**Background**

An integrator of palletizing cells needs a multi-finger bag gripper for a robot arm. It takes filled bags off a roller conveyor from underneath and lays them on a pallet. Each gripper goes to one customer's line, which runs two bag widths. The integrator sets the tool to that line, and the customer maintains it from stock parts.

**Goals**

- Carry one 25 kg bag, which may weigh 28 kg, through a sideways stop at 1 g.
- Take bags 230 and 400 mm wide, up to 650 mm long and 150 mm thick. At most 50 mm of either end may hang past the support.
- Change width on the robot's command within 0.5 s. The wider setting is adjustable on site without new parts.
- Close under a bag within 0.5 s; 500 bags an hour, two shifts.
- Keep hold of the bag if the air hose or the power fails, and report that it is held.
- Allow the air to be shut off, vented and padlocked for service.
- Use wearing and air parts of standard patterns.

**Constraints**

- 40 grippers a year.
- Robot adapter: six M8 threads on a 250 mm circle round a 66 mm passage. Two opposite ones have a 9 mm H7 seat.
- Supplies at the wrist: air at 0.6 MPa, 24 V DC.
- Conveyor: 60 mm rollers, 800 mm long, at 110 mm pitch. The gaps are free to 70 mm below the roller tops.
- Size in any position: 1050 mm across the bag, 900 mm along it, 450 mm below the wrist face.
- Mass: 35 kg at most.
- Dry, dusty packing hall, 5 to 40 °C.
- The maker builds automation equipment. It has machining, sheet-metal work, welding, plastics printing and assembly in house, and regular suppliers for castings, forgings, mouldings, extrusions and surface treatment.

---

**What a bag asks of each side**

Two rows of fingers share the bag. Its weight lies about 85 mm inside each row's pivot, so a standing bag asks 14 kg × 9.81 × 0.085 m = 11.7 N m of a row. In a sideways stop the whole bag leans on one row, with its middle 150 mm below the pivot: 28 × 9.81 × 0.15 = 41 N m more, 53 N m from the bag in all. A 400 mm bag lies further in, on the sloping tips, and asks 76 N m, as worked out under the weak spots. That case sizes the lock.

**Choosing how to reach, widen and hold**

| Choice | Taken | Alternative | Why it loses |
|---|---|---|---|
| Reaching under | Rows swing 48° | Rows slide in level | The foot reaches 123 mm inside the shank. With 85 mm of width change, a slide needs 208 mm of travel and three positions |
| Two widths | Each row on a carriage with 85 mm travel | Fixed pivots at the wide setting | Tips stay 182 mm apart, so a 230 mm bag rests on 24 mm a side |
| Holding | Cylinder and toggle, past centre | Same cylinder straight on the 49.5 mm horn | 415 N × 0.0495 m = 20.5 N m, under the 76 needed, and nothing without air |
| Moving a carriage | Two cylinders, one on each side | One of equal force, 216 mm off centre | 495 N × 216 / 66 mm = 1.6 kN on each of two bushings, above an LM20's rating |
| Fingers | One bent comb a row | Six bars on a carrier | Twelve bars to bend alike and align; a comb's feet are bent together |

**Fingers between the rollers**

The rollers leave 50 mm gaps at 110 mm pitch. A 32 mm finger has 9 mm a side. Six fingers span 5 × 110 + 32 = 582 mm, which leaves 34 mm of a 650 mm bag at each end. Five would leave 89 mm.

The comb is 6 mm sheet with a flange and web for its block, a bow round the bag's side, a level foot and a tip turned down 30°. At a finger's root the sideways stop of a 400 mm bag gives 46 N × 37 mm + 23 N × 117 mm + 13 N × 107 mm = 5.8 N m, or 30 MPa on 32 × 6 mm if all six share the load. The 13 N is the outward push of the sloping tip. The tips dip to 57 mm below the foot's upper face as they swing, within the free 70 mm.

An end stop at each end of a comb keeps the bag from sliding out along the rows. It is a 6 mm strap, screwed to the shank and folded inward 10 mm past a 650 mm bag; a shorter bag slides up to it first. One stop can take the whole bag's 275 N: 56 mm inside its fixed leaf that makes 15.4 N m, or 103 MPa on the 25 × 6 mm left beside a screw, where the sheet yields at about 160 MPa. Fatigue at that hole isn't shown: it has to be worked out before release, and the stop thickened if it fails. Its lowest corner swings 24 mm above the foot's upper face, clear of the rollers.

**A lock that the bag keeps shut**

Each row turns on a shaft between two cheeks. Its two arms have horns, joined by 31 mm links to a 43 mm crank. An ISO 15552 cylinder, 32 mm bore and 50 mm stroke, pulls the knee between them. Retracting closes the row, and after 49 mm the knee lies about 2.7 mm past the straight line. The bag's load then presses the piston against its end cap.

| Axis | Needs | Has |
|---|---|---|
| Row, closing | 11.7 N m | about 400 N in the links × 49 mm = 20 N m when fully open, where it is near its least |
| Row, locked | 76 N m | 76 / 0.049 m = 1.6 kN in two links, 10 MPa at their eyes; 0.78 kN × 28 mm = 22 N m in the 10 mm knee pin, or 220 MPa, where hardened C45 yields at about 490 |
| Slide, held in | 275 N of bag + 7.3 kg of carriage and row = 346 N | 495 N from two 25 mm cylinders |

The row's shaft runs in two sealed 6001 bearings. The sideways stop puts about 1 kN on each, against a static rating of about 2.4 kN.

**Carriages that don't bind**

Each carriage has four LM20 ball bushings on two 20 mm hollow shafts, 282 mm apart. One housing leads. In the other the bushings float 1 mm each way along the row, so the spacing of the cheeks needs no fine tolerance. In a sideways stop a 400 mm bag tilts the carriage with 96 N m: about 0.8 kN on each bushing, against a static rating of about 1.4 kN. The slide cylinders lie on the opposite half of the tool and push across the middle, at 216 and 272 mm from the centre line. Their pushers have eyes 1 mm longer each way, so the bend's tolerance doesn't load the rods sideways.

Polyurethane buffers at the centre supports set the narrow width. Clamp collars on the shafts set the wide one, after 85 mm for 400 mm bags; moving them is the site adjustment.

**One folded frame**

A 600 × 700 × 6 mm plate carries everything. Four flanges folded down 84 mm hold the shaft ends, with a gusset at each end of a flange. Cut-outs in the long sides leave a 410 mm waist and let the swing cylinders through. Apart from the air supply and the pressure switch, the layout repeats after half a turn, so both halves use the same pieces.

**Making forty a year**

This volume repays no moulds or dies. Everything starts as sheet, bar or block.

| Pieces | Material | Process, and what it asks |
|---|---|---|
| Top plate, gussets | 5052-H32, 6 mm | Laser, fold, weld; 6 mm inner bend radius |
| Combs | 5052-H32, 6 mm | Laser, roll the bow, four folds, anodise |
| Pushers, end stops; bush retainers | 5052-H32, 6 and 2 mm | Laser; pushers and end stops folded once |
| Cheeks, links | 6061-T6, 8 mm | Laser, then bore or ream the seats |
| Housings, centre supports, cranks, arms | 6061-T6 | Mill; bores through, inside corners rounded; broach the arms' keyways |
| Comb blocks, manifold | 6061-T6 bar | Saw, drill, tap |
| Tie bars, trunnion bosses, bearing caps | 6061-T6 | Turn |
| Pivot shafts | C45 | Turn, mill the keyway |
| Crank pins, end washers | Stainless 303 | Turn |
| Bush and crank spacers | Acetal | Turn |

The folded pieces are 5052 because it can take a 6 mm radius, which is tight for this thickness and needs a trial fold; 6061-T6 would crack there. The plate's M6 threads are steel inserts.

Cylinders, valves, bearings, bushings, shafts, clamps, clevises and fittings are bought to standard patterns.

**Air and wires**

A 10 mm hose comes through the wrist passage to a non-return inlet, a lockable dump valve and a manifold. 6 mm tubes feed four double-solenoid valves, which keep their state without power. One valve works both cylinders of a carriage, so they can't oppose each other. Magnetic switches report each end position through two distribution boxes, and the robot lifts only when both rows report locked. Lines to the moving cylinders hang in a slack loop, clamped at both ends.

**Building and servicing it**

1. Weld and anodise the frame, then fit the inserts.
2. Build each cheek with its bearing and housing. Close the two cheeks round the tie bars, crank and row shaft.
3. Push in the swing cylinder from the rear and fix it with two trunnion bosses from outside. It comes out the same way.
4. Thread supports, carriages and collars onto the shafts, and lower the unit into the upturned plate. Screw the end clamps to the flanges before tightening them on the shafts.
5. Fit slide cylinders, pushers, valves, combs with their end stops, and lines. Set the lock at the clevis thread, and its switch to close only in the last 1 mm of the stroke.

The six wrist bolts go in from below, with the slides out. Two are fitted bolts in 9 mm reamed holes, and locate the tool.

**Check against the brief**

| Target | Verdict |
|---|---|
| 28 kg, 1 g sideways | Met by calculation for single stops: across the rows by the lock and the slides' 495 N over 346 N, and along them by the end stops, as friction alone would need a coefficient of 1, beyond a bag on aluminium. The stops' hold on a soft bag end, the blow of a shorter bag that slides up to them, which can pass 275 N, and the 16 mm that they need past each end of a bag, to be tested |
| Bags 230 and 400 mm wide | Met for filled bags with edges rounded to 55 mm or more, as the bow narrows toward the feet: 258 and 428 mm between shanks. A loose 400 mm bag is still to be tried |
| 650 mm long, at most 50 mm overhang | Met: 34 mm centred, 44 mm when slid against an end stop |
| 150 mm thick | Met: 187 mm from the feet to the lowest part of the cheeks |
| Width change in 0.5 s | 85 mm at 250 mm/s = 0.34 s, once the carriage bolts have drawn; to be tested with them |
| Wide setting adjustable | Met: the collars clamp anywhere inward of the 85 mm drawn; the band switches for that end are then reset by hand |
| Closing in 0.5 s | 49 mm at 120 mm/s = 0.41 s; to be tested |
| 500 bags an hour, two shifts | Not shown: about 8,000 bags a day. Fatigue of knee pins, combs and end stops has to be worked out, then wear tested |
| Holds without power; reports | Holding met, reporting missed. The switches report locked rows, not a bag in them. They are set to close only in the last 1 mm of the stroke, as centre lies 1.6 mm from its end. A bag sensor under the plate, on a free distribution box port, must report too; a place with a clear view past the pushers, and a way for its lead, have to be worked out |
| Holds if the hose fails | Met by the rows, which lock mechanically; missed by the slides, which rely on trapped air, to be tested for leakage. Once it has leaked, a narrow bag can drop: each carriage needs an air-released spring bolt that holds it in against 346 N, and room for it has to be found |
| Vent and padlock | Met, once the bag is put down |
| Standard wearing and air parts | Missed by the polyurethane buffers and the slide cylinders' 120 mm stroke, which are made to order. Catalogue buffers have to be chosen, and their thickness worked into the stops. The stock 125 mm stroke sets the rear feet 5 mm further back; their threads in the plate and the trunk cable beside them have to be placed anew. Met by the rest |
| Adapter and supplies | Met: six holes on 250 mm round a 66 mm bore, two reamed to 9 mm; all parts run on 0.6 MPa and 24 V |
| Conveyor gaps | Met: 9 mm a side, 57 mm deep |
| 1050 × 900 × 450 mm | Met: about 913 × 775 × 382, with slides out, over the tubes and at the lowest swing |
| 35 kg | Estimated at 26 to 29 kg; to be weighed |
| Dust, 5 to 40 °C | Ball bearings and ball bushings sealed; the plain bearings are open. Wear in dust to be tested, and the bought parts' temperature range confirmed |

These weak spots stay open:

- The feet need room to swing, so a bag falls about 60 mm onto an empty layer, and further beside bags already laid. The buyer has yet to say whether the bags bear that; if not, the feet must draw out level.
- At full width the middle 182 mm of a bag is unsupported, or 241 mm until it sags onto the sloping tips. Each half's weight lies 100 mm from the middle. With 100 mm of travel the tips would lie at 106 mm, and a limp bag could fold through; the collars stop the carriages at 85 mm, which puts the tips at 91 mm. A loose bag is to be tried there. Its weight lies on their slope, 129 mm inside the pivots instead of 85, which asks 17.7 N m of a row. Without friction the 30° slope also pushes the row outward with 79 N, 220 mm below its pivot: 17.4 N m more. That makes 35 N m standing and 76 N m in a sideways stop, or 1.6 kN in the two links. Closing needn't lift this, as the rollers carry the bag until both rows are locked.
- The comb is held only over its middle 130 mm. Its end fingers give more than the middle ones in a sideways stop; how much is to be tested.
- A 1 mm error at the clevis moves the knee about 1.7 mm of its 2.7, so every lock is set and tested with the air dumped.
- Two supply tubes loop about 22 mm above the plate near its ends; the robot's adapter must stay clear of them, and its outline has to be asked of the integrator.

Still missing from the model below:

- Holding up release: carriage bolts, bag sensor.
- Holding it up too, for upkeep from stock: catalogue buffers, 125 mm slide cylinders.

design.py (build123d, millimetres) builds the pieces and their assembly, and ends with product, the parts list, where each made piece names the folder of its shop programs. Its other words: bodies: what moves as one, the first standing still; joins: how the copies of a body hold; joints: a tree, each at 0 in the pose drawn; stops: copies that meet at the end of a range; loops: pins that close a linkage; cables: drawn only; order: each copy with the way it comes from, and how far; show: about six seconds of the product at work; stands: false if it is held, hung or bolted down; mounted: what a wall, door or bench holds; part_of: the larger machine; carries: the load of its use; yearly: how many are made in a year; spec: the ratings, loads, sizes and flows of such a product; drives: what moves each axis; tools: tool points with their payload. Part 1 of 3:

FILE: design.py
"""Palletizing bag gripper: two six-finger combs, each swung and locked by an air cylinder and a toggle, on a carriage that slides across the tool.

X runs across the tool, Y along the combs. Heights count down from the top face of the plate.
The tool is the same when turned half round Z: places are given for the right row and the near end.
"""

import math

from build123d import *


# ---------------------------------------------------------------- sizes

TOP = 369.3  # the top face above the floor
SHEET = 6  # plate, gussets, pushers and combs
BEND_R = 6  # plate and combs: the least radius that the sheet bears
LEAD = 0.5  # lead-in chamfer of bores, spigots and shaft ends
FIT = 0.02  # what a located shaft or spigot is under its hole
BUSH_PRESS, STRETCH = 0.06, 0.5  # what a plain bush is over its hole, and a buffer's bore under its bar
CLEAR = {3: 3.4, 4: 4.5, 5: 5.5, 6: 6.6}  # clearance holes
M3, M4, M5, M6, M8, M8_FINE, M12_FINE = (3, 0.5), (4, 0.7), (5, 0.8), (6, 1), (8, 1.25), (8, 1), (12, 1)  # diameter, pitch
INSERT_THREAD = M8_FINE  # outside of the thin-walled steel inserts that give the plate its M6 threads
RUN_OUT, M6_DEPTH, M4_DEPTH, DOWEL_DEPTH = 3, 16, 10, 11  # blind holes
G18, G14 = (9.73, 0.907), (13.16, 1.337)  # ISO 228 ports G1/8 and G1/4: diameter, pitch
ROD_THREAD, NOSE_THREAD = (10, 1.25), (22, 1.5)  # ISO 6432 and ISO 15552 rod ends; ISO 6432 nose

# Top plate
HALF_W, HALF_L, DROP, FLANGE_R = 300, 350, 84, 10
INNER_W = HALF_W - SHEET
WAIST, CUT_HALF = 205, 81
BORE, WRIST_PCD, WRIST_HOLE = 66, 250, 8.5  # robot's wrist adapter: six M8 on a 250 circle
WRIST_FIT = 9  # two of the six are reamed H7 for DIN 609 fitted bolts, which locate the tool
TAB_OUT = 15  # the tongue that carries the flat valve
NOTCH_X, NOTCH_L, NOTCH_Z = 285, 80, -15  # windows through the bends, over the guide shafts
SLOT_X, SLOT_Y, SLOT_W, SLOT_L = 280, -262, 16, 42  # way in for a trunk cable that comes from outside the wrist; it ends where the bend begins
GUSSET_YS = (-340, -90, 90, 340)
GUSSET_X, GUSSET_KNEE, GUSSET_TOE, GUSSET_Z = 244, -20, 280, -76
GUSSET_TAB, TAB_PLAY = 3, 0.5

# Guides
GUIDE_Y, GUIDE_Z, GUIDE_D, GUIDE_BORE = 141, -37, 20, 14
TRAVEL = 85  # stroke of each carriage, with the collars set for 400 mm bags
SUPPORT_W, SUPPORT_L, SUPPORT_FOOT, SUPPORT_BOSS, SUPPORT_EDGE = 50, 66, 19, 36, 5
SUPPORT_HOLES = (35, 54)
CHANNEL_W, CHANNEL_H = 25, 15  # way for two layers of four tubes
HOSE_D, HOSE_Z, HOSE_X, HOSE_SCREW_X = 10, -62, 2, 16  # the supply hose is clipped under the far support
END_W, END_PITCH, END_HOLE, END_FLANGE, END_HUB, END_LEN = 60, 48, 7, 8, 34, 20  # SHF20 shaft support, screwed from outside the flange
END_TILT, SHAFT_SHORT = 20, 3  # each support is turned so that a driver reaches its clamp screw from below, and has room to slide on its shaft
BUFFER_D, BUFFER_T, STOP_BUFFER_T, STOP_BUFFER_BORE = 34, 4, 10, 20.5
STOP_D, STOP_T, STOP_SCREW, STOP_SEAT, SLIT = 40, 15, 15, 6, 1.5  # the clamp collars that set the width
BUSH_D, BUSH_L = 32, 42  # LM20UU ball bushing
HOUSING_L, HOUSING_H, HOUSING_ARM, HOUSING_R = 108, 40, 12, 10
HOUSING_FLOAT = 1  # one housing of a carriage leads; in the other the bushings float this far each way along Y
RETAINER_T, RETAINER_BORE, RETAINER_HOLE = 2, 24, 15
SPACER_L, SPACER_BORE = HOUSING_L - 2 * BUSH_L - 0.2, 24
HOUSING_X = SUPPORT_W / 2 + BUFFER_T + RETAINER_T + HOUSING_L / 2
STOP_X = HOUSING_X + HOUSING_L / 2 + RETAINER_T + TRAVEL + STOP_BUFFER_T
ARM_XS = (-(HOUSING_L - HOUSING_ARM) / 2, (HOUSING_L - HOUSING_ARM) / 2)
HOUSING_SCREW, DOWEL_D, DOWEL_L = 13, 5, 16
DOWEL_SLOT_W, DOWEL_FLOAT = DOWEL_D + FIT, 0.5  # a cheek's slot for its second ISO 2338 dowel: its width, and how much longer it is each way
PUSHER_HOLES = (29, 49)  # from the guide shaft toward the middle

# Slide cylinders: 25 bore, with the nose, rod end and feet of ISO 6432
SLIDE_YS, SLIDE_Z = (-272, 216), -31
SLIDE_STROKE = 120  # ordered to this length; the stop blocks end the travel
SLIDE_RESERVE = 3  # the pistons stay this far off their rear caps, so that the air presses the carriage on its inner buffers
SLIDE_L = 66 + SLIDE_STROKE  # between the shoulders
SLIDE_FACE, SLIDE_CAP, SLIDE_TUBE, SLIDE_BORE = -45, 30, 27, 25
SLIDE_PORT, SLIDE_FLAT, SLIDE_NOSE, SLIDE_WF = 9, 14, 22, 28
FOOT_T, FOOT_REACH, FOOT_PITCH = 4, 17, 40
FOOT_XS = (SLIDE_FACE + FOOT_REACH, SLIDE_FACE - SLIDE_L - FOOT_REACH)
ROD_END, CLEVIS_REACH, CLEVIS_GRIP, PIN_D = 22, 40, 10, 10  # ISO 8140 clevis M10 x 1.25
SLIDE_SHOULDER, SLIDE_GRIP = SLIDE_WF + SLIDE_RESERVE, 13  # with the carriage in: where the rod's thread begins, and how much of it is in the clevis
SLIDE_PIN_X = SLIDE_FACE + SLIDE_SHOULDER + ROD_END - SLIDE_GRIP + CLEVIS_REACH
PUSHER_X0, PUSHER_X1, PUSHER_EYE, PUSHER_HOLE, PUSHER_R = 50, 104, 11, 10.3, 9
PUSHER_FLOAT = 1  # the eye is this much longer each way, so that the bend's tolerance puts no side load on the rod
TONGUE_X, TONGUE_Y, TONGUE_W = 182, -108, 16  # the long pusher carries the moving end of the loop of tubes
PUSHER_Z = GUIDE_Z - HOUSING_H / 2

# Carriage and row. A row's own X points outward and its Z up when it is closed
PIVOT_X, PIVOT_Z, OPEN = 144, -115, 48
CHEEK_Y, CHEEK_T = 47, 8
CHEEK_X0, CHEEK_X1, CHEEK_TOP, LOBE_R = 20, 283, -12, 23
HOUSING_REACH = GUIDE_Y - CHEEK_Y - CHEEK_T
BEARING_D, BEARING_BORE, BEARING_RING = 28, 12, 17.1  # 6001-2RS
BEARING_SEAT, JOURNAL = BEARING_D - FIT, BEARING_BORE - FIT / 2  # N7 and g6: the inner rings slide on, and the end washers clamp them
CAP_T, CAP_BORE, CAP_PCD = 3, 25, 37
RELIEF_D, RELIEF = 29, 0.3  # in the cap, so that a thin cheek can't preload the bearings
WASHER_D, WASHER_T = 16, 4.5
SHAFT_D, SHAFT_HALF, SHOULDER_D, KEY = 20, 45, 16, 6  # DIN 6885 key 6 x 6
KEY_FLOOR, KEY_ROOF = 6.5, 12.8
HUB_R, ARM_W, ARM_T = 20, 30, 12
BLOCK, BLOCK_HALF, BLOCK_TOP, BLOCK_EDGE = 30, 65, -38, 4
ARM_Y = SHAFT_HALF - ARM_T / 2
BLOCK_SCREW_XS, SINK_R, BLOCK_SINK, ARM_THREAD = (-8, 5), 5.5, 7, 14
TIE_D, SPIGOT_D, SPIGOT_L, TIE_WASHER_T = 18, 12, 6, 3
SLEEVE_D, SLEEVE_L = 28, 30  # the opening buffer
BOSS_D, BOSS_L, BOSS_BUSH, BOSS_DEPTH = 21, 28.6, 14, 12
BOSS_FLANGE, BOSS_T, BOSS_HOLES = 38, 4, ((0, -15), (0, 15))

# Toggle: the rod pulls the knee of crank and links through their straight line, and on to the end of its stroke.
# There the bag's load presses the piston against its end cap, and the row is locked without air
CRANK_AT, CRANK_L, LINK_L = (108, -30), 43, 31
HORN_L, HORN_AT, HORN_W = 49.5, 60, 20  # each arm has a horn for its link; the angle counts from the row's X
CRANK_T, CRANK_HUB, CRANK_PIN, CRANK_BUSH, CRANK_SPACER = 10, 13, 16, 18, 20
LINK_T, EYE_R, EYE_BUSH, BUSH_FLANGE, END_PLAY = 8, 11, 12, 1, 0.2
SHOULDER_L, SHOULDER_THREAD = 10, 13  # ISO 7379 shoulder screw 10 x 10, M8
CLEVIS_W, CLEVIS_NOSE = 20, 12
KNEE_GRIP = 2 * (ARM_Y - ARM_T / 2 - END_PLAY)

# Comb
COMB_HALF, COMB_TOP, COMB_CORNER, COMB_ROOT, ROOT_R = 298, -36, 10, -113, 3
FINGERS, FINGER_PITCH, FINGER_W, TIP_R = 6, 110, 32, 14
BOW_R, BOW, TIP_BEND, TIP_L = 114, 50, 30, 27
COMB_BENDS = [  # flat before the bend, its angle (negative turns inward), its inner radius
    (COMB_TOP - (BLOCK_TOP - BLOCK) - BEND_R, -90, BEND_R),  # flange to web
    (BLOCK - 2 * BEND_R - SHEET, 90, BEND_R),  # web to shank
    (37, -BOW, BOW_R),  # the bow
    (6.5, BOW - 90, BEND_R),  # the knee
    (44, TIP_BEND, BEND_R),  # the tip
]
FLANGE_SCREW_Z, FLANGE_SCREW_YS = -49, (-52, 0, 52)
WEB_SCREW_X, WEB_SCREW_YS = 3, (-22, 22)
END_STOP_Y, END_STOP_REACH, END_STOP_H, END_STOP_R = 335, 95, 84, 15  # 10 past the end of a 650 mm bag; the corners are rounded to swing clear of the rollers
END_STOP_Z, END_STOP_SCREW_YS, END_STOP_SCREW_Z = -124, (268, 288), 27  # the middle of its height, and its screws above that
SINK_M6, SINK_M5, SINK_M3 = 13.5, 11.3, 6.8  # ISO 10642 heads

# Swing cylinder: ISO 15552, 32 bore, 50 stroke, on a centre trunnion. Its own X points to the rear
TILT, SWING_STROKE, SWING_BORE, SWING_ROD = 10, 50, 32, 12
SWING_SIDE, SWING_RIB, SWING_CAP = 45, 32.5, 28
SWING_FRONT, SWING_REAR, SWING_PORT = -42, 102, 19.5
SWING_TRAVEL = 49  # the part of the stroke that is used: the opening buffer stops the rod short
SWING_PIN = 120 + SWING_TRAVEL  # trunnion to knee pin, row open
TRUNNION_W, TRUNNION_H, TRUNNION_D = 50, 56, 12
SWING_PORT_XS = (SWING_FRONT + SWING_PORT, SWING_REAR - SWING_PORT)
SWITCH_L, SWITCH_W, SWITCH_TAIL, SWITCH_SENSE, SWITCH_Y = 22, 5, 9, 9, 6

# Valves, manifold and boxes
VALVE_L, VALVE_W, VALVE_H, COIL_L = 114, 22, 36, 26
VALVE_PORTS = ((-20, 2.5), (0, 0), (20, -2.5))
VALVE_OUTS = (-11, 11)
VALVE_HOLES, VALVE_CROSS, VALVE_CROSS_Z = ((-4, 8), (4, -8)), (-10, 10), -6
BLADE_X, BLADE_TIP, BLADE_T = 70, -42, 1.2
SLIDE_VALVE_X, SLIDE_VALVE_Y, SWING_VALVE_X, EXHAUST_D = -139, -335, 118, 9.5
MANIFOLD_X, MANIFOLD_W, MANIFOLD_L, MANIFOLD_H, STUD_X, STUD_Y = 8, 70, 34, 22, 29, 11  # at the far edge, between the valves
BACK_PORTS, UNDER_PORTS = (-26, -10, 6), (-22, 22)  # pressure switch and both near valves; both far valves
PORT_DEPTH, INLET_DEPTH, GALLERY_D, STUD_SINK = 7, 9, 6, 1.5
GALLERY_L = MANIFOLD_W / 2 - BACK_PORTS[0] + GALLERY_D / 2
DUMP_W, DUMP_NECK, KNOB_Z = 22, 6, -26  # the hand valve under the manifold
SENSOR_L = 24  # the pressure switch
BOX_T, BOX_L, BOX_H, BOX_Y, BOX_TOP = 24, 107, 55, -279, -19
BOX_PORTS, BOX_PORT_Z, BOX_SCREWS, PLUG_L = [-238 - 17 * k for k in range(6)], -27, (-35, 35), 22
TRUNK_X, TRUNK_Z, TRUNK_AT, TRUNK_ARM = 279, -62, 25, 32  # the M12 socket on the box's inner end, and its angled plug
BOX_THREAD = 12
SOCKET_L, BANJO_Z, TWIN_ZS, STRAIGHT_L, ELBOW_Z = 23, 13, (8, 22), 24, 20  # push-in fittings
TUBE_D, LEAD_D, CORE_D, TRUNK_D = 6, 3, 1.5, 6
CLIP_W, CLIP_H, CLIP_L, CLIP_HOLE, CLIP_LUG = 25, 6.2, 14, 21, 3  # the clamps' opening, and their lug
CLIPS = [(180, -264, 90), (214, -304, 90), (0, -216, 0), (130, -192, -90), (-100, -194, -90), (-105, -306, -90)]  # under the plate: x, y and turn
CHEEK_CLIP = (198, -53)


# ---------------------------------------------------------------- places

def aim(at, way, x=None):
    """A place whose Z points the given way."""
    return Location(Plane(origin=at, z_dir=way, x_dir=x))


def spot(place, *point):
    """Where a point of a placed piece lies."""
    return (place * Pos(*point)).position


def meet(a, from_a, b, from_b):
    """The point (x, z) at these distances from a and b, on the right of the way from a to b."""
    span = math.dist(a, b)
    angle = bearing(a, b) - math.degrees(math.acos((from_a**2 + span**2 - from_b**2) / (2 * from_a * span)))
    return a[0] + from_a * math.cos(math.radians(angle)), a[1] + from_a * math.sin(math.radians(angle))


def bearing(a, b):
    """The angle above X of the way from a to b, both (x, z)."""
    return math.degrees(math.atan2(b[1] - a[1], b[0] - a[0]))


def along(a, b):
    """A place at a whose X points to b, both (x, z)."""
    return Pos(a[0], 0, a[1]) * Rot(0, -bearing(a, b), 0)


def side_view(point):
    return point.X, point.Z


X, Y, Z = Vector(1, 0, 0), Vector(0, 1, 0), Vector(0, 0, 1)
SIDES = (-1, 1)
HALF_TURN = Rot(0, 0, 180)
HALVES = (Pos(0, 0, TOP), Pos(0, 0, TOP) * HALF_TURN)
ROW = Pos(PIVOT_X, 0, PIVOT_Z) * Rot(0, -OPEN, 0)
HORN = side_view(spot(ROW * Rot(0, -HORN_AT, 0), HORN_L, 0, 0))
KNEE = meet(CRANK_AT, CRANK_L, HORN, LINK_L)
CRANK, LINK = along(CRANK_AT, KNEE), along(HORN, KNEE)
BARREL = Pos(KNEE[0], 0, KNEE[1]) * Rot(0, -TILT, 0) * Pos(SWING_PIN, 0, 0)
TRUNNION = side_view(BARREL.position)
STOP_TIE = spot(BARREL, -SWING_PIN - CLEVIS_NOSE - SLEEVE_D / 2, 0, 0)
TIES = (side_view(STOP_TIE), (160, -25))
SPIGOTS = (*TIES, CRANK_AT)
HOUSINGS = [Pos(HOUSING_X, s * GUIDE_Y, GUIDE_Z) * Rot(0, 0, 90 + 90 * s) for s in SIDES]
SLIDES = [Pos(SLIDE_FACE, y, SLIDE_Z) for y in SLIDE_YS]
SLIDE_VALVE = Pos(SLIDE_VALVE_X, SLIDE_VALVE_Y, -SHEET)
SWING_VALVE = Pos(SWING_VALVE_X, -HALF_L - TAB_OUT, -SHEET - VALVE_W / 2) * Rot(90, 0, 0)
MANIFOLD = Pos(MANIFOLD_X, HALF_L - MANIFOLD_L / 2, -SHEET - MANIFOLD_H / 2)
IN_PORT, GAUGE_PORT, END_PORT = aim(-MANIFOLD_H / 2 * Z, -Z, X), aim(MANIFOLD_L / 2 * Y, Y, X), aim(MANIFOLD_W / 2 * X, X, Y)
BACK_MOUTHS = [aim((x, -MANIFOLD_L / 2, 0), -Y, -X) for x in BACK_PORTS]
UNDER_MOUTHS = [aim((x, 0, -MANIFOLD_H / 2), -Z, way) for x, way in zip(UNDER_PORTS, (-X, X + Y))]
END_SUPPORTS = [aim((INNER_W, s * GUIDE_Y, GUIDE_Z), -X, s * Y) * Rot(0, 0, s * END_TILT) for s in SIDES]
CAP_HOLES = [(CAP_PCD / 2 * math.cos(k * math.pi / 2), CAP_PCD / 2 * math.sin(k * math.pi / 2)) for k in range(4)]
SUPPORT_SCREWS = [(i * SUPPORT_HOLES[0] / 2, j * SUPPORT_HOLES[1] / 2) for i in SIDES for j in SIDES]
FINGER_YS = [(k - (FINGERS - 1) / 2) * FINGER_PITCH for k in range(FINGERS)]
END_STOP_SCREWS = [(s * y, END_STOP_Z + END_STOP_SCREW_Z) for s in SIDES for y in END_STOP_SCREW_YS]  # y and z in the comb's shank


def twice(points):
    """Points of the plate, with their twins half a turn away."""
    return [(s * x, s * y) for s in (1, -1) for x, y in points]


WRIST_HOLES = [(WRIST_PCD / 2 * math.cos(k * math.pi / 3), WRIST_PCD / 2 * math.sin(k * math.pi / 3)) for k in range(6)]
FITTED_HOLES = WRIST_HOLES[::3]
EXHAUST_HOLES = twice([(SLIDE_VALVE_X + x, SLIDE_VALVE_Y + y) for x, y in VALVE_PORTS])
PLATE_M6 = twice([(x, y + s * FOOT_PITCH / 2) for y in SLIDE_YS for x in FOOT_XS for s in SIDES] + [(x, y - GUIDE_Y) for x, y in SUPPORT_SCREWS])
PLATE_M3 = twice([(SLIDE_VALVE_X + x, SLIDE_VALVE_Y + y) for x, y in VALVE_HOLES] + [(SWING_VALVE_X + x, -HALF_L - TAB_OUT - VALVE_CROSS_Z) for x in VALVE_CROSS])
END_HOLES = [tuple(spot(p, k * END_PITCH / 2, 0, 0))[1:] for p in END_SUPPORTS for k in SIDES]  # y and z in the right flanges
BOX_HOLES = [(BOX_Y + y, BOX_TOP - BOX_H / 2) for y in BOX_SCREWS]
UP = (Align.CENTER, Align.CENTER, Align.MIN)
DOWN = (Align.CENTER, Align.CENTER, Align.MAX)


def drill(places, d, depth, point=True):
    """Holes into the piece being built, from each place along its -Z; a blind one ends in the drill's point."""
    with Locations(*places):
        Cylinder(d / 2, depth, align=DOWN, mode=Mode.SUBTRACT)
        if point:
            with Locations(Pos(0, 0, -depth) * Rot(180, 0, 0)):
                Cone(d / 2, 0, 0.3 * d, align=UP, mode=Mode.SUBTRACT)


def tap(places, size, depth):
    """Blind threads, and the tap drill's hole beyond them."""
    drill(places, size[0], depth, False)
    drill(places, tap_drill(size), depth + RUN_OUT)


def tap_drill(size):
    return round(size[0] - size[1], 1)


def mouth(places, d, lead=LEAD):
    """The 45 degree lead-in, or countersink, of holes of that diameter."""
    with Locations(*places):
        Cone(d / 2, d / 2 + lead, lead, align=DOWN, mode=Mode.SUBTRACT)


def turned(profile):
    """A round piece about Z, from the (radius, height) corners of its half section."""
    with BuildPart() as piece:
        with BuildSketch(Plane.XZ):
            Polygon(*profile, align=None)
        revolve(axis=Axis.Z)
    return piece.part


def seats(bores, thickness):
    """Bores ((x, y), diameter) through the piece being built, which lies about z = 0, with a lead-in on both faces."""
    for (x, y), d in bores:
        drill([(x, y, thickness / 2)], d, thickness, False)
        mouth([aim((x, y, s * thickness / 2), s * Z) for s in SIDES], d)


def corners(sketch, *points):
    """The corners of a sketch that lie at these points."""
    return [sketch.vertices().sort_by_distance((*p, 0))[0] for p in points]


# ---------------------------------------------------------------- made pieces: frame

def plate_cutouts():
    """All that the laser cuts out of the plate's level face."""
    with BuildSketch() as cutouts:
        Circle(BORE / 2)
        with Locations(*WRIST_HOLES):
            Circle(WRIST_HOLE / 2)
        with Locations(*EXHAUST_HOLES):
            Circle(EXHAUST_D / 2)
        with Locations(*twice([(SLOT_X, SLOT_Y)])):
            RectangleRounded(SLOT_W, SLOT_L, 1)
        with Locations(*twice([(GUSSET_X + SHEET / 2, y) for y in GUSSET_YS])):
            Rectangle(SHEET + TAB_PLAY, SHEET + TAB_PLAY)
    return cutouts.sketch


def make_top_plate():
    with BuildPart() as plate:
        with BuildSketch(Plane.XZ) as section:
            Polygon((-HALF_W, 0), (-HALF_W, -DROP), (-INNER_W, -DROP), (-INNER_W, -SHEET), (INNER_W, -SHEET), (INNER_W, -DROP), (HALF_W, -DROP), (HALF_W, 0), align=None)
            fillet(corners(section, (-HALF_W, 0), (HALF_W, 0)), BEND_R + SHEET)
            fillet(corners(section, (-INNER_W, -SHEET), (INNER_W, -SHEET)), BEND_R)
        extrude(amount=HALF_L, both=True)
        with Locations(*twice([(HALF_W, 0)])):  # the cut-outs for the swing cylinders
            Box(2 * (HALF_W - WAIST), 2 * CUT_HALF, 3 * DROP, mode=Mode.SUBTRACT)
        fillet(plate.edges().filter_by(Axis.X).group_by(Axis.Z)[0], FLANGE_R)
        with Locations(*twice([(HALF_W, s * GUIDE_Y) for s in SIDES])):
            Box(2 * (HALF_W - NOTCH_X), NOTCH_L, -2 * NOTCH_Z, mode=Mode.SUBTRACT)
        with Locations(*twice([(SWING_VALVE_X, -HALF_L)])):
            Box(VALVE_L, 2 * TAB_OUT, SHEET, align=DOWN)
        extrude(plate_cutouts(), amount=-SHEET - BEND_R, mode=Mode.SUBTRACT)
        drill(FITTED_HOLES, WRIST_FIT, SHEET, False)
        drill(PLATE_M6, INSERT_THREAD[0], SHEET, False)
        drill(PLATE_M3, 3, SHEET, False)
        for s in SIDES:
            drill([aim((s * HALF_W, s * y, z), s * X) for y, z in END_HOLES], END_HOLE, SHEET, False)
            sunk = [aim((s * HALF_W, s * y, z), s * X) for y, z in BOX_HOLES]
            drill(sunk, CLEAR[5], SHEET, False)
            mouth(sunk, CLEAR[5], (SINK_M5 - CLEAR[5]) / 2)
    return plate.part


def make_gusset():
    with BuildPart() as gusset:
        with BuildSketch() as outline:
            Polygon((GUSSET_X, GUSSET_TAB - SHEET), (GUSSET_X, GUSSET_KNEE), (GUSSET_TOE, GUSSET_Z), (INNER_W, GUSSET_Z), (INNER_W, -SHEET),
                    (GUSSET_X + SHEET, -SHEET), (GUSSET_X + SHEET, GUSSET_TAB - SHEET), align=None)
            fillet(corners(outline, (INNER_W, -SHEET)), BEND_R + 1)
            fillet(corners(outline, (GUSSET_X, GUSSET_KNEE), (GUSSET_TOE, GUSSET_Z)), 2)
        extrude(amount=SHEET)
    return gusset.part


def make_centre_support():
    """Holds the middle of a guide shaft, which runs along X through the origin."""
    top = -SHEET - GUIDE_Z
    with BuildPart() as support:
        with Locations((0, 0, top)):
            Box(SUPPORT_W, SUPPORT_L, SUPPORT_FOOT, align=DOWN)
            Box(SUPPORT_W, SUPPORT_BOSS, top + SUPPORT_BOSS / 2, align=DOWN)
        chamfer(support.edges().filter_by(Axis.X).group_by(Axis.Z)[0], SUPPORT_EDGE)
        with Locations((0, 0, top)):
            Box(CHANNEL_W, SUPPORT_L, CHANNEL_H, align=DOWN, mode=Mode.SUBTRACT)
        drill([(x, y, top) for x, y in SUPPORT_SCREWS], CLEAR[6], SUPPORT_FOOT, False)
        ends = [aim(s * SUPPORT_W / 2 * X, s * X) for s in SIDES]
        drill(ends[:1], GUIDE_D, SUPPORT_W, False)
        mouth(ends, GUIDE_D)
        drill([aim((x, 0, -SUPPORT_BOSS / 2), -Z) for x in (0, -HOSE_SCREW_X)], 6, SUPPORT_BOSS / 2, False)  # set screw and hose clip
    return support.part


def make_manifold():
    """One gallery along X, with a G1/4 inlet and G1/8 ports for the four valves, the gauge and the pressure switch."""
    with BuildPart() as manifold:
        Box(MANIFOLD_W, MANIFOLD_L, MANIFOLD_H)
        drill([END_PORT], GALLERY_D, GALLERY_L)
        drill([*BACK_MOUTHS, GAUGE_PORT], GALLERY_D - 1, MANIFOLD_L / 2, False)
        tap([IN_PORT], G14, INLET_DEPTH)
        tap([END_PORT, GAUGE_PORT, *BACK_MOUTHS, *UNDER_MOUTHS], G18, PORT_DEPTH)
        studs = [(s * STUD_X, STUD_Y, MANIFOLD_H / 2) for s in SIDES]
        drill(studs, CLEAR[5], MANIFOLD_H, False)
        mouth(studs, CLEAR[5], STUD_SINK)
    return manifold.part


# ---------------------------------------------------------------- made pieces: carriage

def housing_outline():
    """The guide housing from above: the shaft runs along X, and two arms reach along Y to the cheek."""
    with BuildSketch() as outline:
        with Locations((0, -HOUSING_H / 2)):
            Rectangle(HOUSING_L, HOUSING_REACH + HOUSING_H / 2, align=(Align.CENTER, Align.MIN))
        with Locations((0, HOUSING_H / 2)):
            RectangleRounded(HOUSING_L - 2 * HOUSING_ARM, 2 * HOUSING_REACH, HOUSING_R, align=(Align.CENTER, Align.MIN), mode=Mode.SUBTRACT)
    return outline.sketch


def bored_housing(play):
    """With its bore drawn out along Y by that play each way."""
    with BuildPart() as housing:
        extrude(housing_outline(), amount=HOUSING_H / 2, both=True)
        with BuildSketch(Plane.YZ):
            if play:
                SlotCenterToCenter(2 * play, BUSH_D)
            else:
                Circle(BUSH_D / 2)
        extrude(amount=HOUSING_L / 2, both=True, mode=Mode.SUBTRACT)
        ends = housing.faces().filter_by(Plane.YZ).filter_by(lambda face: face.inner_wires())
        chamfer([edge for face in ends for edge in face.inner_wires()[0].edges()], LEAD)
        tap([aim((s * HOUSING_L / 2, k * RETAINER_HOLE, k * RETAINER_HOLE), s * X) for s in SIDES for k in SIDES], M4, M4_DEPTH)
        tap([aim((x, HOUSING_REACH, s * HOUSING_SCREW), Y) for x in ARM_XS for s in SIDES], M6, M6_DEPTH)
        drill([aim((x, HOUSING_REACH, 0), Y) for x in ARM_XS], DOWEL_D, DOWEL_DEPTH)
        tap([aim((x, y, -HOUSING_H / 2), -Z) for x in ARM_XS for y in PUSHER_HOLES], M6, M6_DEPTH)
    return housing.part


def make_guide_housing():
    return bored_housing(0)


def make_floating_housing():
    return bored_housing(HOUSING_FLOAT)


def make_bush_retainer():
    with BuildPart() as retainer:
        with BuildSketch():
            RectangleRounded(HOUSING_H, HOUSING_H, 2)
            Circle(RETAINER_BORE / 2, mode=Mode.SUBTRACT)
            with Locations(*twice([(RETAINER_HOLE, RETAINER_HOLE)])):
                Circle(CLEAR[4] / 2, mode=Mode.SUBTRACT)
        extrude(amount=RETAINER_T)
    return retainer.part


SPACER_D = BUSH_D - 0.2


def make_bush_spacer():
    with BuildPart() as spacer:
        Cylinder(SPACER_D / 2, SPACER_L, align=UP)
        chamfer(spacer.edges().filter_by(GeomType.CIRCLE).group_by(Axis.Z)[-1], LEAD)
        Hole(SPACER_BORE / 2)
    return spacer.part


CHEEK_SCREWS = [(HOUSING_X + x, GUIDE_Z + s * HOUSING_SCREW) for x in ARM_XS for s in SIDES]
CHEEK_DOWELS = [(HOUSING_X + x, GUIDE_Z) for x in ARM_XS]
SLOT_DOWEL, HOLE_DOWEL = CHEEK_DOWELS  # the dowel nearer the pivot locates the cheek, and the other only keeps it from turning


def cheek_outline():
    """The cheek with its windows and screw holes, as the laser cuts it."""
    toe, heel, chin, nose, dip, brow = (CHEEK_X0, PIVOT_Z), (185, PIVOT_Z), (CHEEK_X1, -58), (CHEEK_X1, -15), (192, -26), (174, CHEEK_TOP)
    with BuildSketch() as outline:
        Polygon(toe, heel, chin, nose, dip, brow, (CHEEK_X0, CHEEK_TOP), align=None)
        fillet(corners(outline, toe, heel, chin), 11)
        fillet(corners(outline, nose, dip, brow, (CHEEK_X0, CHEEK_TOP)), 4)
        with Locations((PIVOT_X, PIVOT_Z)):
            Circle(LOBE_R)
        with BuildSketch(mode=Mode.SUBTRACT) as windows:
            Polygon((51, -23), (51, -60), (87, -60), (87, -92), (119, -92), (119, -50), (96, -44), (96, -23), align=None)
            Polygon((152, -44), (152, -80), (184, -96), (244, -62), (244, -35), align=None)
            fillet(windows.vertices(), 7)
        with Locations(*CHEEK_SCREWS):
            Circle(CLEAR[6] / 2, mode=Mode.SUBTRACT)
    return outline.sketch


def dowel_slot():
    """Lies along the line of the two dowels, and takes up the tolerance of their distance."""
    with BuildSketch() as slot:
        with Locations(SLOT_DOWEL):
            SlotCenterToCenter(2 * DOWEL_FLOAT, DOWEL_SLOT_W)
    return slot.sketch


def make_cheek():
    with BuildPart() as cheek:
        extrude(cheek_outline(), amount=CHEEK_T)
        extrude(dowel_slot(), amount=CHEEK_T, mode=Mode.SUBTRACT)
        chamfer(cheek.edges(Select.LAST).filter_by(Plane.XY), LEAD)
        for points, d in (([(PIVOT_X, PIVOT_Z)], BEARING_SEAT), ([TRUNNION], BOSS_D), (SPIGOTS, SPIGOT_D), ([HOLE_DOWEL], DOWEL_D)):
            drill([(x, y, CHEEK_T) for x, y in points], d, CHEEK_T, False)
            mouth([aim((x, y, CHEEK_T * (s > 0)), s * Z) for x, y in points for s in SIDES], d)
        drill([(PIVOT_X + x, PIVOT_Z + y, CHEEK_T) for x, y in CAP_HOLES], 3, CHEEK_T, False)
        drill([(TRUNNION[0] + x, TRUNNION[1] + y, CHEEK_T) for x, y in BOSS_HOLES], 4, CHEEK_T, False)
    return cheek.part


def cross_bar(d):
    """Spans the cheeks, with a tapped spigot in each."""
    end = CHEEK_Y + SPIGOT_L
    with BuildPart() as bar:
        Cylinder(d / 2, 2 * CHEEK_Y)
        Cylinder((SPIGOT_D - FIT) / 2, 2 * end)
        rims = bar.edges().filter_by(GeomType.CIRCLE)
        chamfer([e for e in rims if e.radius > SPIGOT_D / 2 or abs(e.center().Z) > CHEEK_Y + 1], LEAD)
        tap([aim(s * end * Z, s * Z) for s in SIDES], M6, M6_DEPTH)
    return bar.part


def make_tie_bar():
    return cross_bar(TIE_D)


def make_trunnion_boss():
    """Goes through the cheek from outside, up to its flange at z = 0: with both drawn out, the swing cylinder comes free."""
    with BuildPart() as boss:
        Cylinder(BOSS_FLANGE / 2, BOSS_T, align=UP)
        Cylinder((BOSS_D - FIT) / 2, BOSS_L, align=DOWN)
        chamfer([e for e in boss.edges().filter_by(GeomType.CIRCLE) if abs(e.center().Z) > 1], LEAD)
        end = aim(-BOSS_L * Z, -Z)
        drill([end], BOSS_BUSH, BOSS_DEPTH, False)
        mouth([end], BOSS_BUSH)
        drill([(x, y, BOSS_T) for x, y in BOSS_HOLES], CLEAR[4], BOSS_T, False)
    return boss.part


def make_bearing_cap():
    with BuildPart() as cap:
        Cylinder(LOBE_R, CAP_T, align=UP)
        Hole(CAP_BORE / 2)
        Cylinder(RELIEF_D / 2, RELIEF, align=UP, mode=Mode.SUBTRACT)
        mouth([(0, 0, CAP_T)], CAP_BORE, (BEARING_D - CAP_BORE) / 2)
        with Locations(*[(x, y, CAP_T) for x, y in CAP_HOLES]):
            CounterSinkHole(CLEAR[3] / 2, SINK_M3 / 2, counter_sink_angle=90)
    return cap.part


def pusher_base(leg_y, to):
    """A pusher from above, as far as the line y = to: a cross head under the guide housing, and a strap toward its cylinder."""
    s = math.copysign(1, leg_y)
    near, far = s * (GUIDE_Y - PUSHER_HOLES[1] - 10), s * (GUIDE_Y - PUSHER_HOLES[0] + 10)
    x0, x1 = HOUSING_X + ARM_XS[0] - 10, HOUSING_X + ARM_XS[1] + 10
    edges = (TONGUE_Y + TONGUE_W / 2, TONGUE_Y - TONGUE_W / 2)
    tongue = [(x1, edges[0]), (TONGUE_X, edges[0]), (TONGUE_X, edges[1]), (x1, edges[1])] if s < 0 else []
    with BuildSketch() as base:
        Polygon((x0, near), (x1, near), *tongue, (x1, far), (PUSHER_X1, far), (PUSHER_X1, to), (PUSHER_X0, to), (PUSHER_X0, far), (x0, far), align=None)
        fillet(corners(base, (x0, near), (x1, near), (PUSHER_X1, far), (PUSHER_X0, far), (x0, far)), 8)
        fillet(corners(base, *tongue, (x1, far)), 2.5)
        with Locations(*[(HOUSING_X + x, s * (GUIDE_Y - y)) for x in ARM_XS for y in PUSHER_HOLES]):
            Circle(CLEAR[6] / 2, mode=Mode.SUBTRACT)
    return base.sketch


def pusher_leg():
    """The upright leg above its bend, with the eye for the clevis pin; heights from the top of the strap."""
    pin = SLIDE_Z - PUSHER_Z
    with BuildSketch() as leg:
        Polygon((PUSHER_X0, PUSHER_R), (PUSHER_X1, PUSHER_R), (PUSHER_X1, pin + PUSHER_EYE), (SLIDE_PIN_X, pin + PUSHER_EYE),
                (SLIDE_PIN_X, pin - PUSHER_EYE), (PUSHER_X0, pin - PUSHER_EYE), align=None)
        fillet(corners(leg, (PUSHER_X1, pin + PUSHER_EYE)), 10)
        fillet(corners(leg, (PUSHER_X0, pin - PUSHER_EYE)), 3)
        with Locations((SLIDE_PIN_X, pin)):
            Circle(PUSHER_EYE)
            SlotCenterToCenter(2 * PUSHER_FLOAT, PUSHER_HOLE, rotation=90, mode=Mode.SUBTRACT)
    return leg.sketch


def pusher(leg_y):
    s = math.copysign(1, leg_y)
    bend_y = leg_y - s * (SHEET / 2 + PUSHER_R)
    with BuildPart() as piece:
        extrude(pusher_base(leg_y, bend_y), amount=SHEET, dir=-Z)
        revolve(piece.faces().sort_by(Axis.Y)[-1 if s > 0 else 0], Axis((0, bend_y, PUSHER_R), s * X), 90)
        extrude(Plane.XZ.offset(-leg_y) * pusher_leg(), amount=SHEET / 2, both=True)
    return piece.part


def make_long_pusher():
    return pusher(SLIDE_YS[0])


def make_short_pusher():
    return pusher(SLIDE_YS[1])


# ---------------------------------------------------------------- made pieces: toggle

CRANK_BORES = (((0, 0), CRANK_BUSH), ((CRANK_L, 0), EYE_BUSH))
LINK_BORES = (((0, 0), EYE_BUSH), ((LINK_L, 0), EYE_BUSH))
CRANK_SPACER_L, CRANK_SPACER_BORE = CHEEK_Y - CRANK_T / 2 - END_PLAY, CRANK_PIN + 0.5


def crank_outline():
    sine = (CRANK_HUB - CLEVIS_NOSE) / CRANK_L
    flanks = [Vector(sine, s * math.sqrt(1 - sine**2)) for s in SIDES]  # where the tangents touch both circles
    with BuildSketch() as outline:
        with BuildLine():
            hub = ThreePointArc(flanks[1] * CRANK_HUB, -CRANK_HUB * X, flanks[0] * CRANK_HUB)
            eye = ThreePointArc(*[CRANK_L * X + way * CLEVIS_NOSE for way in (flanks[0], X, flanks[1])])
            Line(hub @ 1, eye @ 0)
            Line(eye @ 1, hub @ 0)
        make_face()
    return outline.sketch


def make_crank():
    with BuildPart() as crank:
        extrude(crank_outline(), amount=CRANK_T / 2, both=True)
        seats(CRANK_BORES, CRANK_T)
    return crank.part


def make_crank_pin():
    return cross_bar(CRANK_PIN)


def make_crank_spacer():
    with BuildPart() as spacer:
        Cylinder(CRANK_SPACER / 2, CRANK_SPACER_L, align=UP)
        Hole(CRANK_SPACER_BORE / 2)
    return spacer.part


def link_outline():
    with BuildSketch() as outline:
        with Locations((LINK_L / 2, 0)):
            SlotCenterToCenter(LINK_L, 2 * EYE_R)
    return outline.sketch


def make_link():
    with BuildPart() as link:
        extrude(link_outline(), amount=LINK_T / 2, both=True)
        seats(LINK_BORES, LINK_T)
    return link.part


# ---------------------------------------------------------------- made pieces: row

SHAFT_END = CHEEK_Y + CHEEK_T - 0.2


def make_pivot_shaft():
    with BuildPart() as shaft:
        Cylinder((SHAFT_D - FIT) / 2, 2 * SHAFT_HALF)
        Cylinder(SHOULDER_D / 2, 2 * CHEEK_Y)
        Cylinder(JOURNAL / 2, 2 * SHAFT_END)
        rims = shaft.edges().filter_by(GeomType.CIRCLE)
        chamfer([e for e in rims if e.radius > SHOULDER_D / 2 + 1 or abs(e.center().Z) > CHEEK_Y + 1], LEAD)
        with Locations((KEY_FLOOR, 0, 0)):
            Box(KEY, KEY, 2 * SHAFT_END, align=(Align.MIN, Align.CENTER, Align.CENTER), mode=Mode.SUBTRACT)
        tap([aim(s * SHAFT_END * Z, s * Z) for s in SIDES], M6, M6_DEPTH)
    return shaft.part


def make_end_washer():
    with BuildPart() as washer:
        Cylinder(WASHER_D / 2, WASHER_T, align=UP)
        chamfer(washer.edges().group_by(Axis.Z)[-1], LEAD)
        with Locations((0, 0, WASHER_T)):
            CounterSinkHole(CLEAR[6] / 2, SINK_M6 / 2, counter_sink_angle=90)
    return washer.part


HORN_EYE = (HORN_L * math.cos(math.radians(HORN_AT)), HORN_L * math.sin(math.radians(HORN_AT)))


def arm_outline():
    with BuildSketch() as outline:
        Circle(HUB_R)
        Rectangle(ARM_W, -BLOCK_TOP, align=(Align.CENTER, Align.MAX))
        SlotCenterPoint(Vector(HORN_EYE) / 2, HORN_EYE, HORN_W)
        neck = -math.sqrt(HUB_R**2 - (ARM_W / 2) ** 2)
        roots = [tuple(Vector(math.sqrt(HUB_R**2 - (HORN_W / 2) ** 2), s * HORN_W / 2).rotate(Axis.Z, HORN_AT))[:2] for s in SIDES]
        fillet(corners(outline, (-ARM_W / 2, neck), (ARM_W / 2, neck), *roots), 8)
    return outline.sketch


def make_arm():
    with BuildPart() as arm:
        extrude(arm_outline(), amount=ARM_T / 2, both=True)
        seats([((0, 0), SHAFT_D)], ARM_T)
        Box(KEY_ROOF, KEY, ARM_T, align=(Align.MIN, Align.CENTER, Align.CENTER), mode=Mode.SUBTRACT)
        drill([aim(HUB_R * X, X)], M5[0], HUB_R - KEY_FLOOR, False)
        drill([(*HORN_EYE, ARM_T / 2)], M8[0], ARM_T, False)
        tap([aim((x, BLOCK_TOP, 0), -Y) for x in BLOCK_SCREW_XS], M6, ARM_THREAD)
    return arm.part


BLOCK_Z = BLOCK_TOP - BLOCK / 2
BLOCK_SCREWS = [(x, s * ARM_Y) for s in SIDES for x in BLOCK_SCREW_XS]


def make_comb_block():
    with BuildPart() as block:
        Box(BLOCK, 2 * BLOCK_HALF, BLOCK)
        chamfer(block.edges().filter_by(Axis.Y).group_by(Axis.Z)[0].sort_by(Axis.X)[-1], BLOCK_EDGE)  # clears the comb's bend
        with Locations(*[aim((x, y, -BLOCK / 2), -Z) for x, y in BLOCK_SCREWS]):
            CounterBoreHole(CLEAR[6] / 2, SINK_R, BLOCK_SINK)
        tap([aim((BLOCK / 2, y, FLANGE_SCREW_Z - BLOCK_Z), X) for y in FLANGE_SCREW_YS], M6, M6_DEPTH)
        tap([aim((WEB_SCREW_X, y, -BLOCK / 2), -Z) for y in WEB_SCREW_YS], M6, M6_DEPTH)
    return block.part


def comb_line():
    """The middle of the comb's sheet seen from its end, from the top flange to the fingertip."""
    with BuildLine() as line:
        at, way = Vector((BLOCK + SHEET) / 2, COMB_TOP), Vector(0, -1)
        for flat, angle, radius in COMB_BENDS:
            Line(at, at + way * flat)
            bend = JernArc(at + way * flat, way, radius + SHEET / 2, angle)
            at, way = bend @ 1, bend % 1
        Line(at, at + way * TIP_L)
    return line.line, at + way * TIP_L


def comb_outline(root, end):
    """The back of the comb from 0 down to root, and its fingers on to end; X lies along the row."""
    with BuildSketch() as outline:
        Rectangle(2 * COMB_HALF, root, align=(Align.CENTER, Align.MAX))
        with Locations(*[(y, 0) for y in FINGER_YS]):
            Rectangle(FINGER_W, end, align=(Align.CENTER, Align.MAX))
        fillet(outline.vertices().group_by(Axis.Y)[-1], COMB_CORNER)
        fillet([v for v in outline.vertices() if abs(v.Y + root) < 0.01], ROOT_R)
    return outline.sketch


def make_comb():
    line, tip = comb_line()
    with BuildPart() as comb:
        with BuildSketch(Plane.XZ):
            trace(line.edges(), line_width=SHEET)
        extrude(amount=COMB_HALF, both=True)
        elevation = Plane.YZ * Pos(0, COMB_TOP) * comb_outline(COMB_TOP - COMB_ROOT, -tip.Y)
        extrude(elevation, amount=-2 * tip.X, both=True, mode=Mode.INTERSECT)
        fillet([e for e in comb.edges() if abs(e.length - SHEET) < 0.01 and math.dist((e.center().X, e.center().Z), (tip.X, tip.Y)) < 0.01], TIP_R)
        sunk = [aim((BLOCK / 2 + SHEET, y, FLANGE_SCREW_Z), X) for y in FLANGE_SCREW_YS]
        drill(sunk + [aim((WEB_SCREW_X, y, BLOCK_TOP - BLOCK - SHEET), -Z) for y in WEB_SCREW_YS], CLEAR[6], SHEET, False)
        mouth(sunk, CLEAR[6], (SINK_M6 - CLEAR[6]) / 2)
        ends = [aim((-BLOCK / 2, y, z), -X) for y, z in END_STOP_SCREWS]
        drill(ends, CLEAR[5], SHEET, False)
        mouth(ends, CLEAR[5], (SINK_M5 - CLEAR[5]) / 2)
    return comb.part


def make_end_stop():
    """Drawn for the far end of a row, about the middle of its height. Turned over it fits the near end, so it has holes along both edges."""
    face, back = SHEET - BLOCK / 2, END_STOP_SCREW_YS[0] - 10
    with BuildPart() as stop:
        with BuildSketch() as section:
            Polygon((face, back), (face + SHEET, back), (face + SHEET, END_STOP_Y + SHEET), (-END_STOP_REACH, END_STOP_Y + SHEET),
                    (-END_STOP_REACH, END_STOP_Y), (face, END_STOP_Y), align=None)
            fillet(corners(section, (face + SHEET, END_STOP_Y + SHEET)), PUSHER_R + SHEET)
            fillet(corners(section, (face, END_STOP_Y)), PUSHER_R)
        extrude(amount=END_STOP_H / 2, both=True)
        fillet(stop.edges().filter_by(Axis.Y).group_by(Axis.X)[0], END_STOP_R)
        drill([aim((face + SHEET, y, s * END_STOP_SCREW_Z), X) for y in END_STOP_SCREW_YS for s in SIDES], CLEAR[5], SHEET, False)
    return stop.part


# ---------------------------------------------------------------- standard parts

def hexagon(across, height, **how):
    """A hexagon prism from z = 0 in the piece being built."""
    with BuildSketch(mode=Mode.PRIVATE) as flats:
        RegularPolygon(across / 2, 6, major_radius=False)
    extrude(Pos(0, 0, how.pop("z", 0)) * flats.sketch, amount=height, **how)


def screw(d, length, head, key, depth):
    """A screw about Z with the given half section of its head, and a hexagon socket in its top."""
    tip = min(0.6, 0.12 * d)
    with BuildPart() as piece:
        add(turned([(0, -length), (d / 2 - tip, -length), (d / 2, tip - length), *head, (0, head[-1][1])]))
        hexagon(key, -depth, z=head[-1][1], mode=Mode.SUBTRACT)
    return piece.part


def cap_screw(d, length):  # ISO 4762
    r, key = {3: (2.75, 2.5), 4: (3.5, 3), 5: (4.25, 4), 6: (5, 5)}[d]
    return screw(d, length, [(d / 2, 0), (r, 0), (r, 0.9 * d), (0.9 * r, d)], key, 0.55 * d)


def button_screw(d, length):  # ISO 7380
    (r, key), h = {4: (3.8, 2.5), 6: (5.25, 4)}[d], 0.55 * d
    return screw(d, length, [(d / 2, 0), (r, 0), (r, 0.15 * h), (0.9 * r, 0.4 * h), (0.7 * r, 0.75 * h), (0.46 * r, h)], key, 0.6 * h)


def sunk_screw(d, length):  # ISO 10642
    return screw(d, length, [(d / 2, -0.62 * d), (1.12 * d, 0)], {3: 2, 5: 3, 6: 4}[d], 0.44 * d)


def set_screw(d, length):  # ISO 4026
    return screw(d, length, [(d / 2, 0)], d / 2, 3)


def make_link_screw():
    """Its shoulder seats at z = 0."""
    r = (PIN_D - FIT) / 2
    return screw(M8[0], SHOULDER_THREAD, [(M8[0] / 2, 0), (r, 0), (r, SHOULDER_L), (8, SHOULDER_L), (8, SHOULDER_L + 6.2), (7.2, SHOULDER_L + 7)], 5, 4)


def nut(d, across, height):
    with BuildPart() as piece:
        hexagon(across, height)
        r, edge = across / 2, 0.06 * across
        add(turned([(d / 2, 0), (r, 0), (1.16 * r, edge), (1.16 * r, height - edge), (r, height), (d / 2, height)]), mode=Mode.INTERSECT)
    return piece.part


def lock_nut(d, across, height, top):  # ISO 7040
    with BuildPart() as piece:
        add(nut(d, across, height))
        add(turned([(d / 2, height), (0.47 * across, height), (0.4 * across, top), (d / 2, top)]))
    return piece.part


def ring(bore, outside, height):
    return turned([(bore / 2, 0), (outside / 2, 0), (outside / 2, height), (bore / 2, height)])


def plain_bush(pin, seat, length):
    """About z = 0, with running play on its pin and a press in its seat."""
    with BuildPart() as bush:
        Cylinder((seat + BUSH_PRESS) / 2, length)
        Hole((pin + 0.05) / 2)
    return bush.part


def make_bearing_inner_ring():
    r = BEARING_RING / 2
    return turned([(BEARING_BORE / 2, 0), (r, 0), (r, 3.5), (r + 0.6, 3.5), (r + 0.6, 4.5), (r, 4.5), (r, CHEEK_T), (BEARING_BORE / 2, CHEEK_T)])


def make_bearing_outer_ring():
    r = BEARING_RING / 2 + 0.3
    return turned([(r, 0), (BEARING_D / 2, 0), (BEARING_D / 2, CHEEK_T), (r, CHEEK_T), (r, 4.53), (r + 0.33, 4.53), (r + 0.33, 3.47), (r, 3.47)])


def make_dowel():  # ISO 2338
    with BuildPart() as dowel:
        Cylinder(DOWEL_D / 2, DOWEL_L, align=UP)
        chamfer(dowel.edges().filter_by(GeomType.CIRCLE), LEAD)
    return dowel.part


def make_key():
    with BuildPart() as key:
        Box(KEY, 2 * SHAFT_HALF, KEY)
    return key.part


def flanged_bush(pin, seat, length):
    """The flange stands on z = 0."""
    bore, outside, flange = pin / 2 + 0.03, (seat + BUSH_PRESS) / 2, seat / 2 + 3
    return turned([(bore, BUSH_FLANGE - length), (outside, BUSH_FLANGE - length), (outside, 0), (flange, 0), (flange, BUSH_FLANGE), (bore, BUSH_FLANGE)])


def make_ball_bushing():
    with BuildPart() as bushing:
        add(ring(GUIDE_D + 0.02, BUSH_D, BUSH_L))
        chamfer([e for e in bushing.edges().filter_by(GeomType.CIRCLE) if e.radius > GUIDE_D / 2 + 1], LEAD)
    return bushing.part

def make_guide_shaft():
    with BuildPart() as shaft:
        Cylinder((GUIDE_D - FIT) / 2, 2 * (INNER_W - SHAFT_SHORT))
        chamfer(shaft.edges().filter_by(GeomType.CIRCLE), 1)
        Hole(GUIDE_BORE / 2)
    return shaft.part


CLAMP_AT, CLAMP_SEAT, CLAMP_Z, LUG_W = -15.5, 6, 14, 22  # the screw that draws an end support shut


def make_end_support():
    """Its bore lies along Z, and its slit points to -Y."""
    with BuildPart() as support:
        with BuildSketch():
            SlotOverall(END_W, 20)
        extrude(amount=END_FLANGE)
        Cylinder(END_HUB / 2, END_LEN, align=UP)
        Box(LUG_W, 21, END_LEN, align=(Align.CENTER, Align.MAX, Align.MIN))
        drill([(0, 0, END_LEN)], GUIDE_D - FIT, END_LEN, False)
        Box(SLIT, END_HUB, END_LEN, align=(Align.CENTER, Align.MAX, Align.MIN), mode=Mode.SUBTRACT)
        drill([aim((END_HUB, CLAMP_AT, CLAMP_Z), X)], 9, END_HUB - CLAMP_SEAT, False)
        drill([aim((CLAMP_SEAT, CLAMP_AT, CLAMP_Z), X)], CLEAR[5], CLAMP_SEAT, False)
        drill([aim((0, CLAMP_AT, CLAMP_Z), X)], M5[0], END_HUB, False)
        drill([(s * END_PITCH / 2, 0, END_FLANGE) for s in SIDES], M6[0], END_FLANGE, False)
    return support.part


def make_stop_block():
    """A clamp collar on z = 0; its slit points to -Y."""
    with BuildPart() as collar:
        Cylinder(STOP_D / 2, STOP_T, align=UP)
        chamfer(collar.edges().filter_by(GeomType.CIRCLE), 1)
        Hole(GUIDE_D / 2)
        Box(SLIT, STOP_D, STOP_T, align=(Align.CENTER, Align.MAX, Align.MIN), mode=Mode.SUBTRACT)
        for x, d, depth in ((STOP_D, 10.5, STOP_D - STOP_SEAT), (STOP_SEAT, CLEAR[6], STOP_SEAT), (0, M6[0], STOP_D)):
            drill([aim((x, -STOP_SCREW, STOP_T / 2), X)], d, depth, False)
    return collar.part


def weld_stud(length):  # ISO 13918 PT M5
    return turned([(0, 0), (3.25, 0), (3.25, -0.8), (2.5, -0.8), (2.5, 0.5 - length), (2, -length), (0, -length)])


def make_tube_clip():
    """Hangs from z = 0 round lines that run along Y; its lug points to -X."""
    with BuildPart() as clip:
        Box(CLIP_W + 3, CLIP_L, CLIP_H + 2.2, align=DOWN)
        fillet(clip.edges().filter_by(Axis.Y).group_by(Axis.Z)[0], 2)
        with Locations((-CLIP_HOLE, 0, 0)):
            Cylinder(CLIP_L / 2 - 0.5, CLIP_LUG, align=DOWN)
            Box(CLIP_HOLE - CLIP_W / 2, CLIP_L - 1, CLIP_LUG, align=(Align.MIN, Align.CENTER, Align.MAX))
        with Locations((0, 0, -1)):
            Box(CLIP_W, CLIP_L, CLIP_H, align=DOWN, mode=Mode.SUBTRACT)
        drill([(-CLIP_HOLE, 0, 0)], CLEAR[5], CLIP_LUG, False)
        mouth([(-CLIP_HOLE, 0, 0)], CLEAR[5], STUD_SINK)
    return clip.part


def make_hose_clip():
    """Hangs from z = 0 round a hose along Y; its lug points to +X."""
    drop, reach = GUIDE_Z - SUPPORT_BOSS / 2 - HOSE_Z, HOSE_SCREW_X - HOSE_X
    with BuildPart() as clip:
        Box(reach + 7, 12, 2, align=(Align.MIN, Align.CENTER, Align.MAX))
        with Locations(aim(-drop * Z, Y)):
            Cylinder(drop - 0.1, 12)
            Cylinder(HOSE_D / 2, 12, mode=Mode.SUBTRACT)
        drill([(reach, 0, 0)], CLEAR[6], 2, False)
    return clip.part


# ---------------------------------------------------------------- cylinders

ALONG_X = Rot(0, 90, 0)
PISTON_L = 26
SLIDE_PORT_XS = (-SLIDE_PORT, SLIDE_PORT - SLIDE_L)
SLIDE_ROOM = (SLIDE_L - SLIDE_STROKE - PISTON_L) / 2  # from each end of the body to the piston's room


def make_slide_barrel():
    """Along X, with its front shoulder at the origin and its ports toward -Y."""
    nose, cap, tube = NOSE_THREAD[0] / 2, SLIDE_CAP / 2, SLIDE_TUBE / 2
    front = [(nose - 1, SLIDE_NOSE), (nose, SLIDE_NOSE - 1), (nose, 0), (cap, 0), (cap, -20), (tube, -22)]
    rear = [(r, -SLIDE_L - z) for r, z in reversed(front)]
    room = [(0, SLIDE_ROOM - SLIDE_L), (SLIDE_BORE / 2, SLIDE_ROOM - SLIDE_L), (SLIDE_BORE / 2, -SLIDE_ROOM), (5.03, -SLIDE_ROOM), (5.03, SLIDE_NOSE)]
    with BuildPart() as barrel:
        add(ALONG_X * turned([*front, *rear, (0, -SLIDE_L - SLIDE_NOSE), *room]))
        for x, s in zip(SLIDE_PORT_XS, (1, -1)):
            port = aim((x, -SLIDE_FLAT, 0), -Y, X)
            with Locations(port):
                Box(2 * SLIDE_PORT + 8, SLIDE_CAP, 3, align=UP, mode=Mode.SUBTRACT)
            drill([port], G18[0], PORT_DEPTH, False)
            drill([aim((x, -7.5, 0), s * X)], 3, SLIDE_ROOM, False)
    return barrel.part


def make_slide_rod():
    """Drawn with the carriage in, in the barrel's coordinates."""
    end, back = SLIDE_SHOULDER + ROD_END, SLIDE_ROOM + SLIDE_RESERVE - SLIDE_L
    with BuildPart() as rod:
        add(ALONG_X * turned([(0, back), (SLIDE_BORE / 2 - 0.05, back), (SLIDE_BORE / 2 - 0.05, back + PISTON_L), (5, back + PISTON_L), (5, end - 1), (4, end), (0, end)]))
        with Locations(*[(SLIDE_SHOULDER - 2.5, s * 5, 0) for s in SIDES]):  # spanner flats
            Box(5, 1, 10, mode=Mode.SUBTRACT)
    return rod.part


def make_cylinder_foot():
    """ISO 6432 foot for a 25 bore: the upright stands on x = 0 about the X axis."""
    high, half, r = -SHEET - SLIDE_Z, FOOT_PITCH / 2 + 7, 17
    with BuildPart() as foot:
        with BuildSketch(Plane.YZ):
            Polygon((-r, 0), (r, 0), (r, 11), (half, high - FOOT_T), (half, high), (-half, high), (-half, high - FOOT_T), (-r, 11), align=None)
            Circle(r)
            Circle(NOSE_THREAD[0] / 2 + 0.05, mode=Mode.SUBTRACT)
        extrude(amount=FOOT_T)
        with Locations((0, 0, high)):
            Box(FOOT_REACH + 8, 2 * half, FOOT_T, align=(Align.MIN, Align.CENTER, Align.MAX))
        fillet(foot.edges().filter_by(Axis.Y).group_by(Axis.Z)[-1].sort_by(Axis.X)[0], FOOT_T - 0.5)
        drill([(FOOT_REACH, s * FOOT_PITCH / 2, high) for s in SIDES], CLEAR[6], FOOT_T, False)
    return foot.part
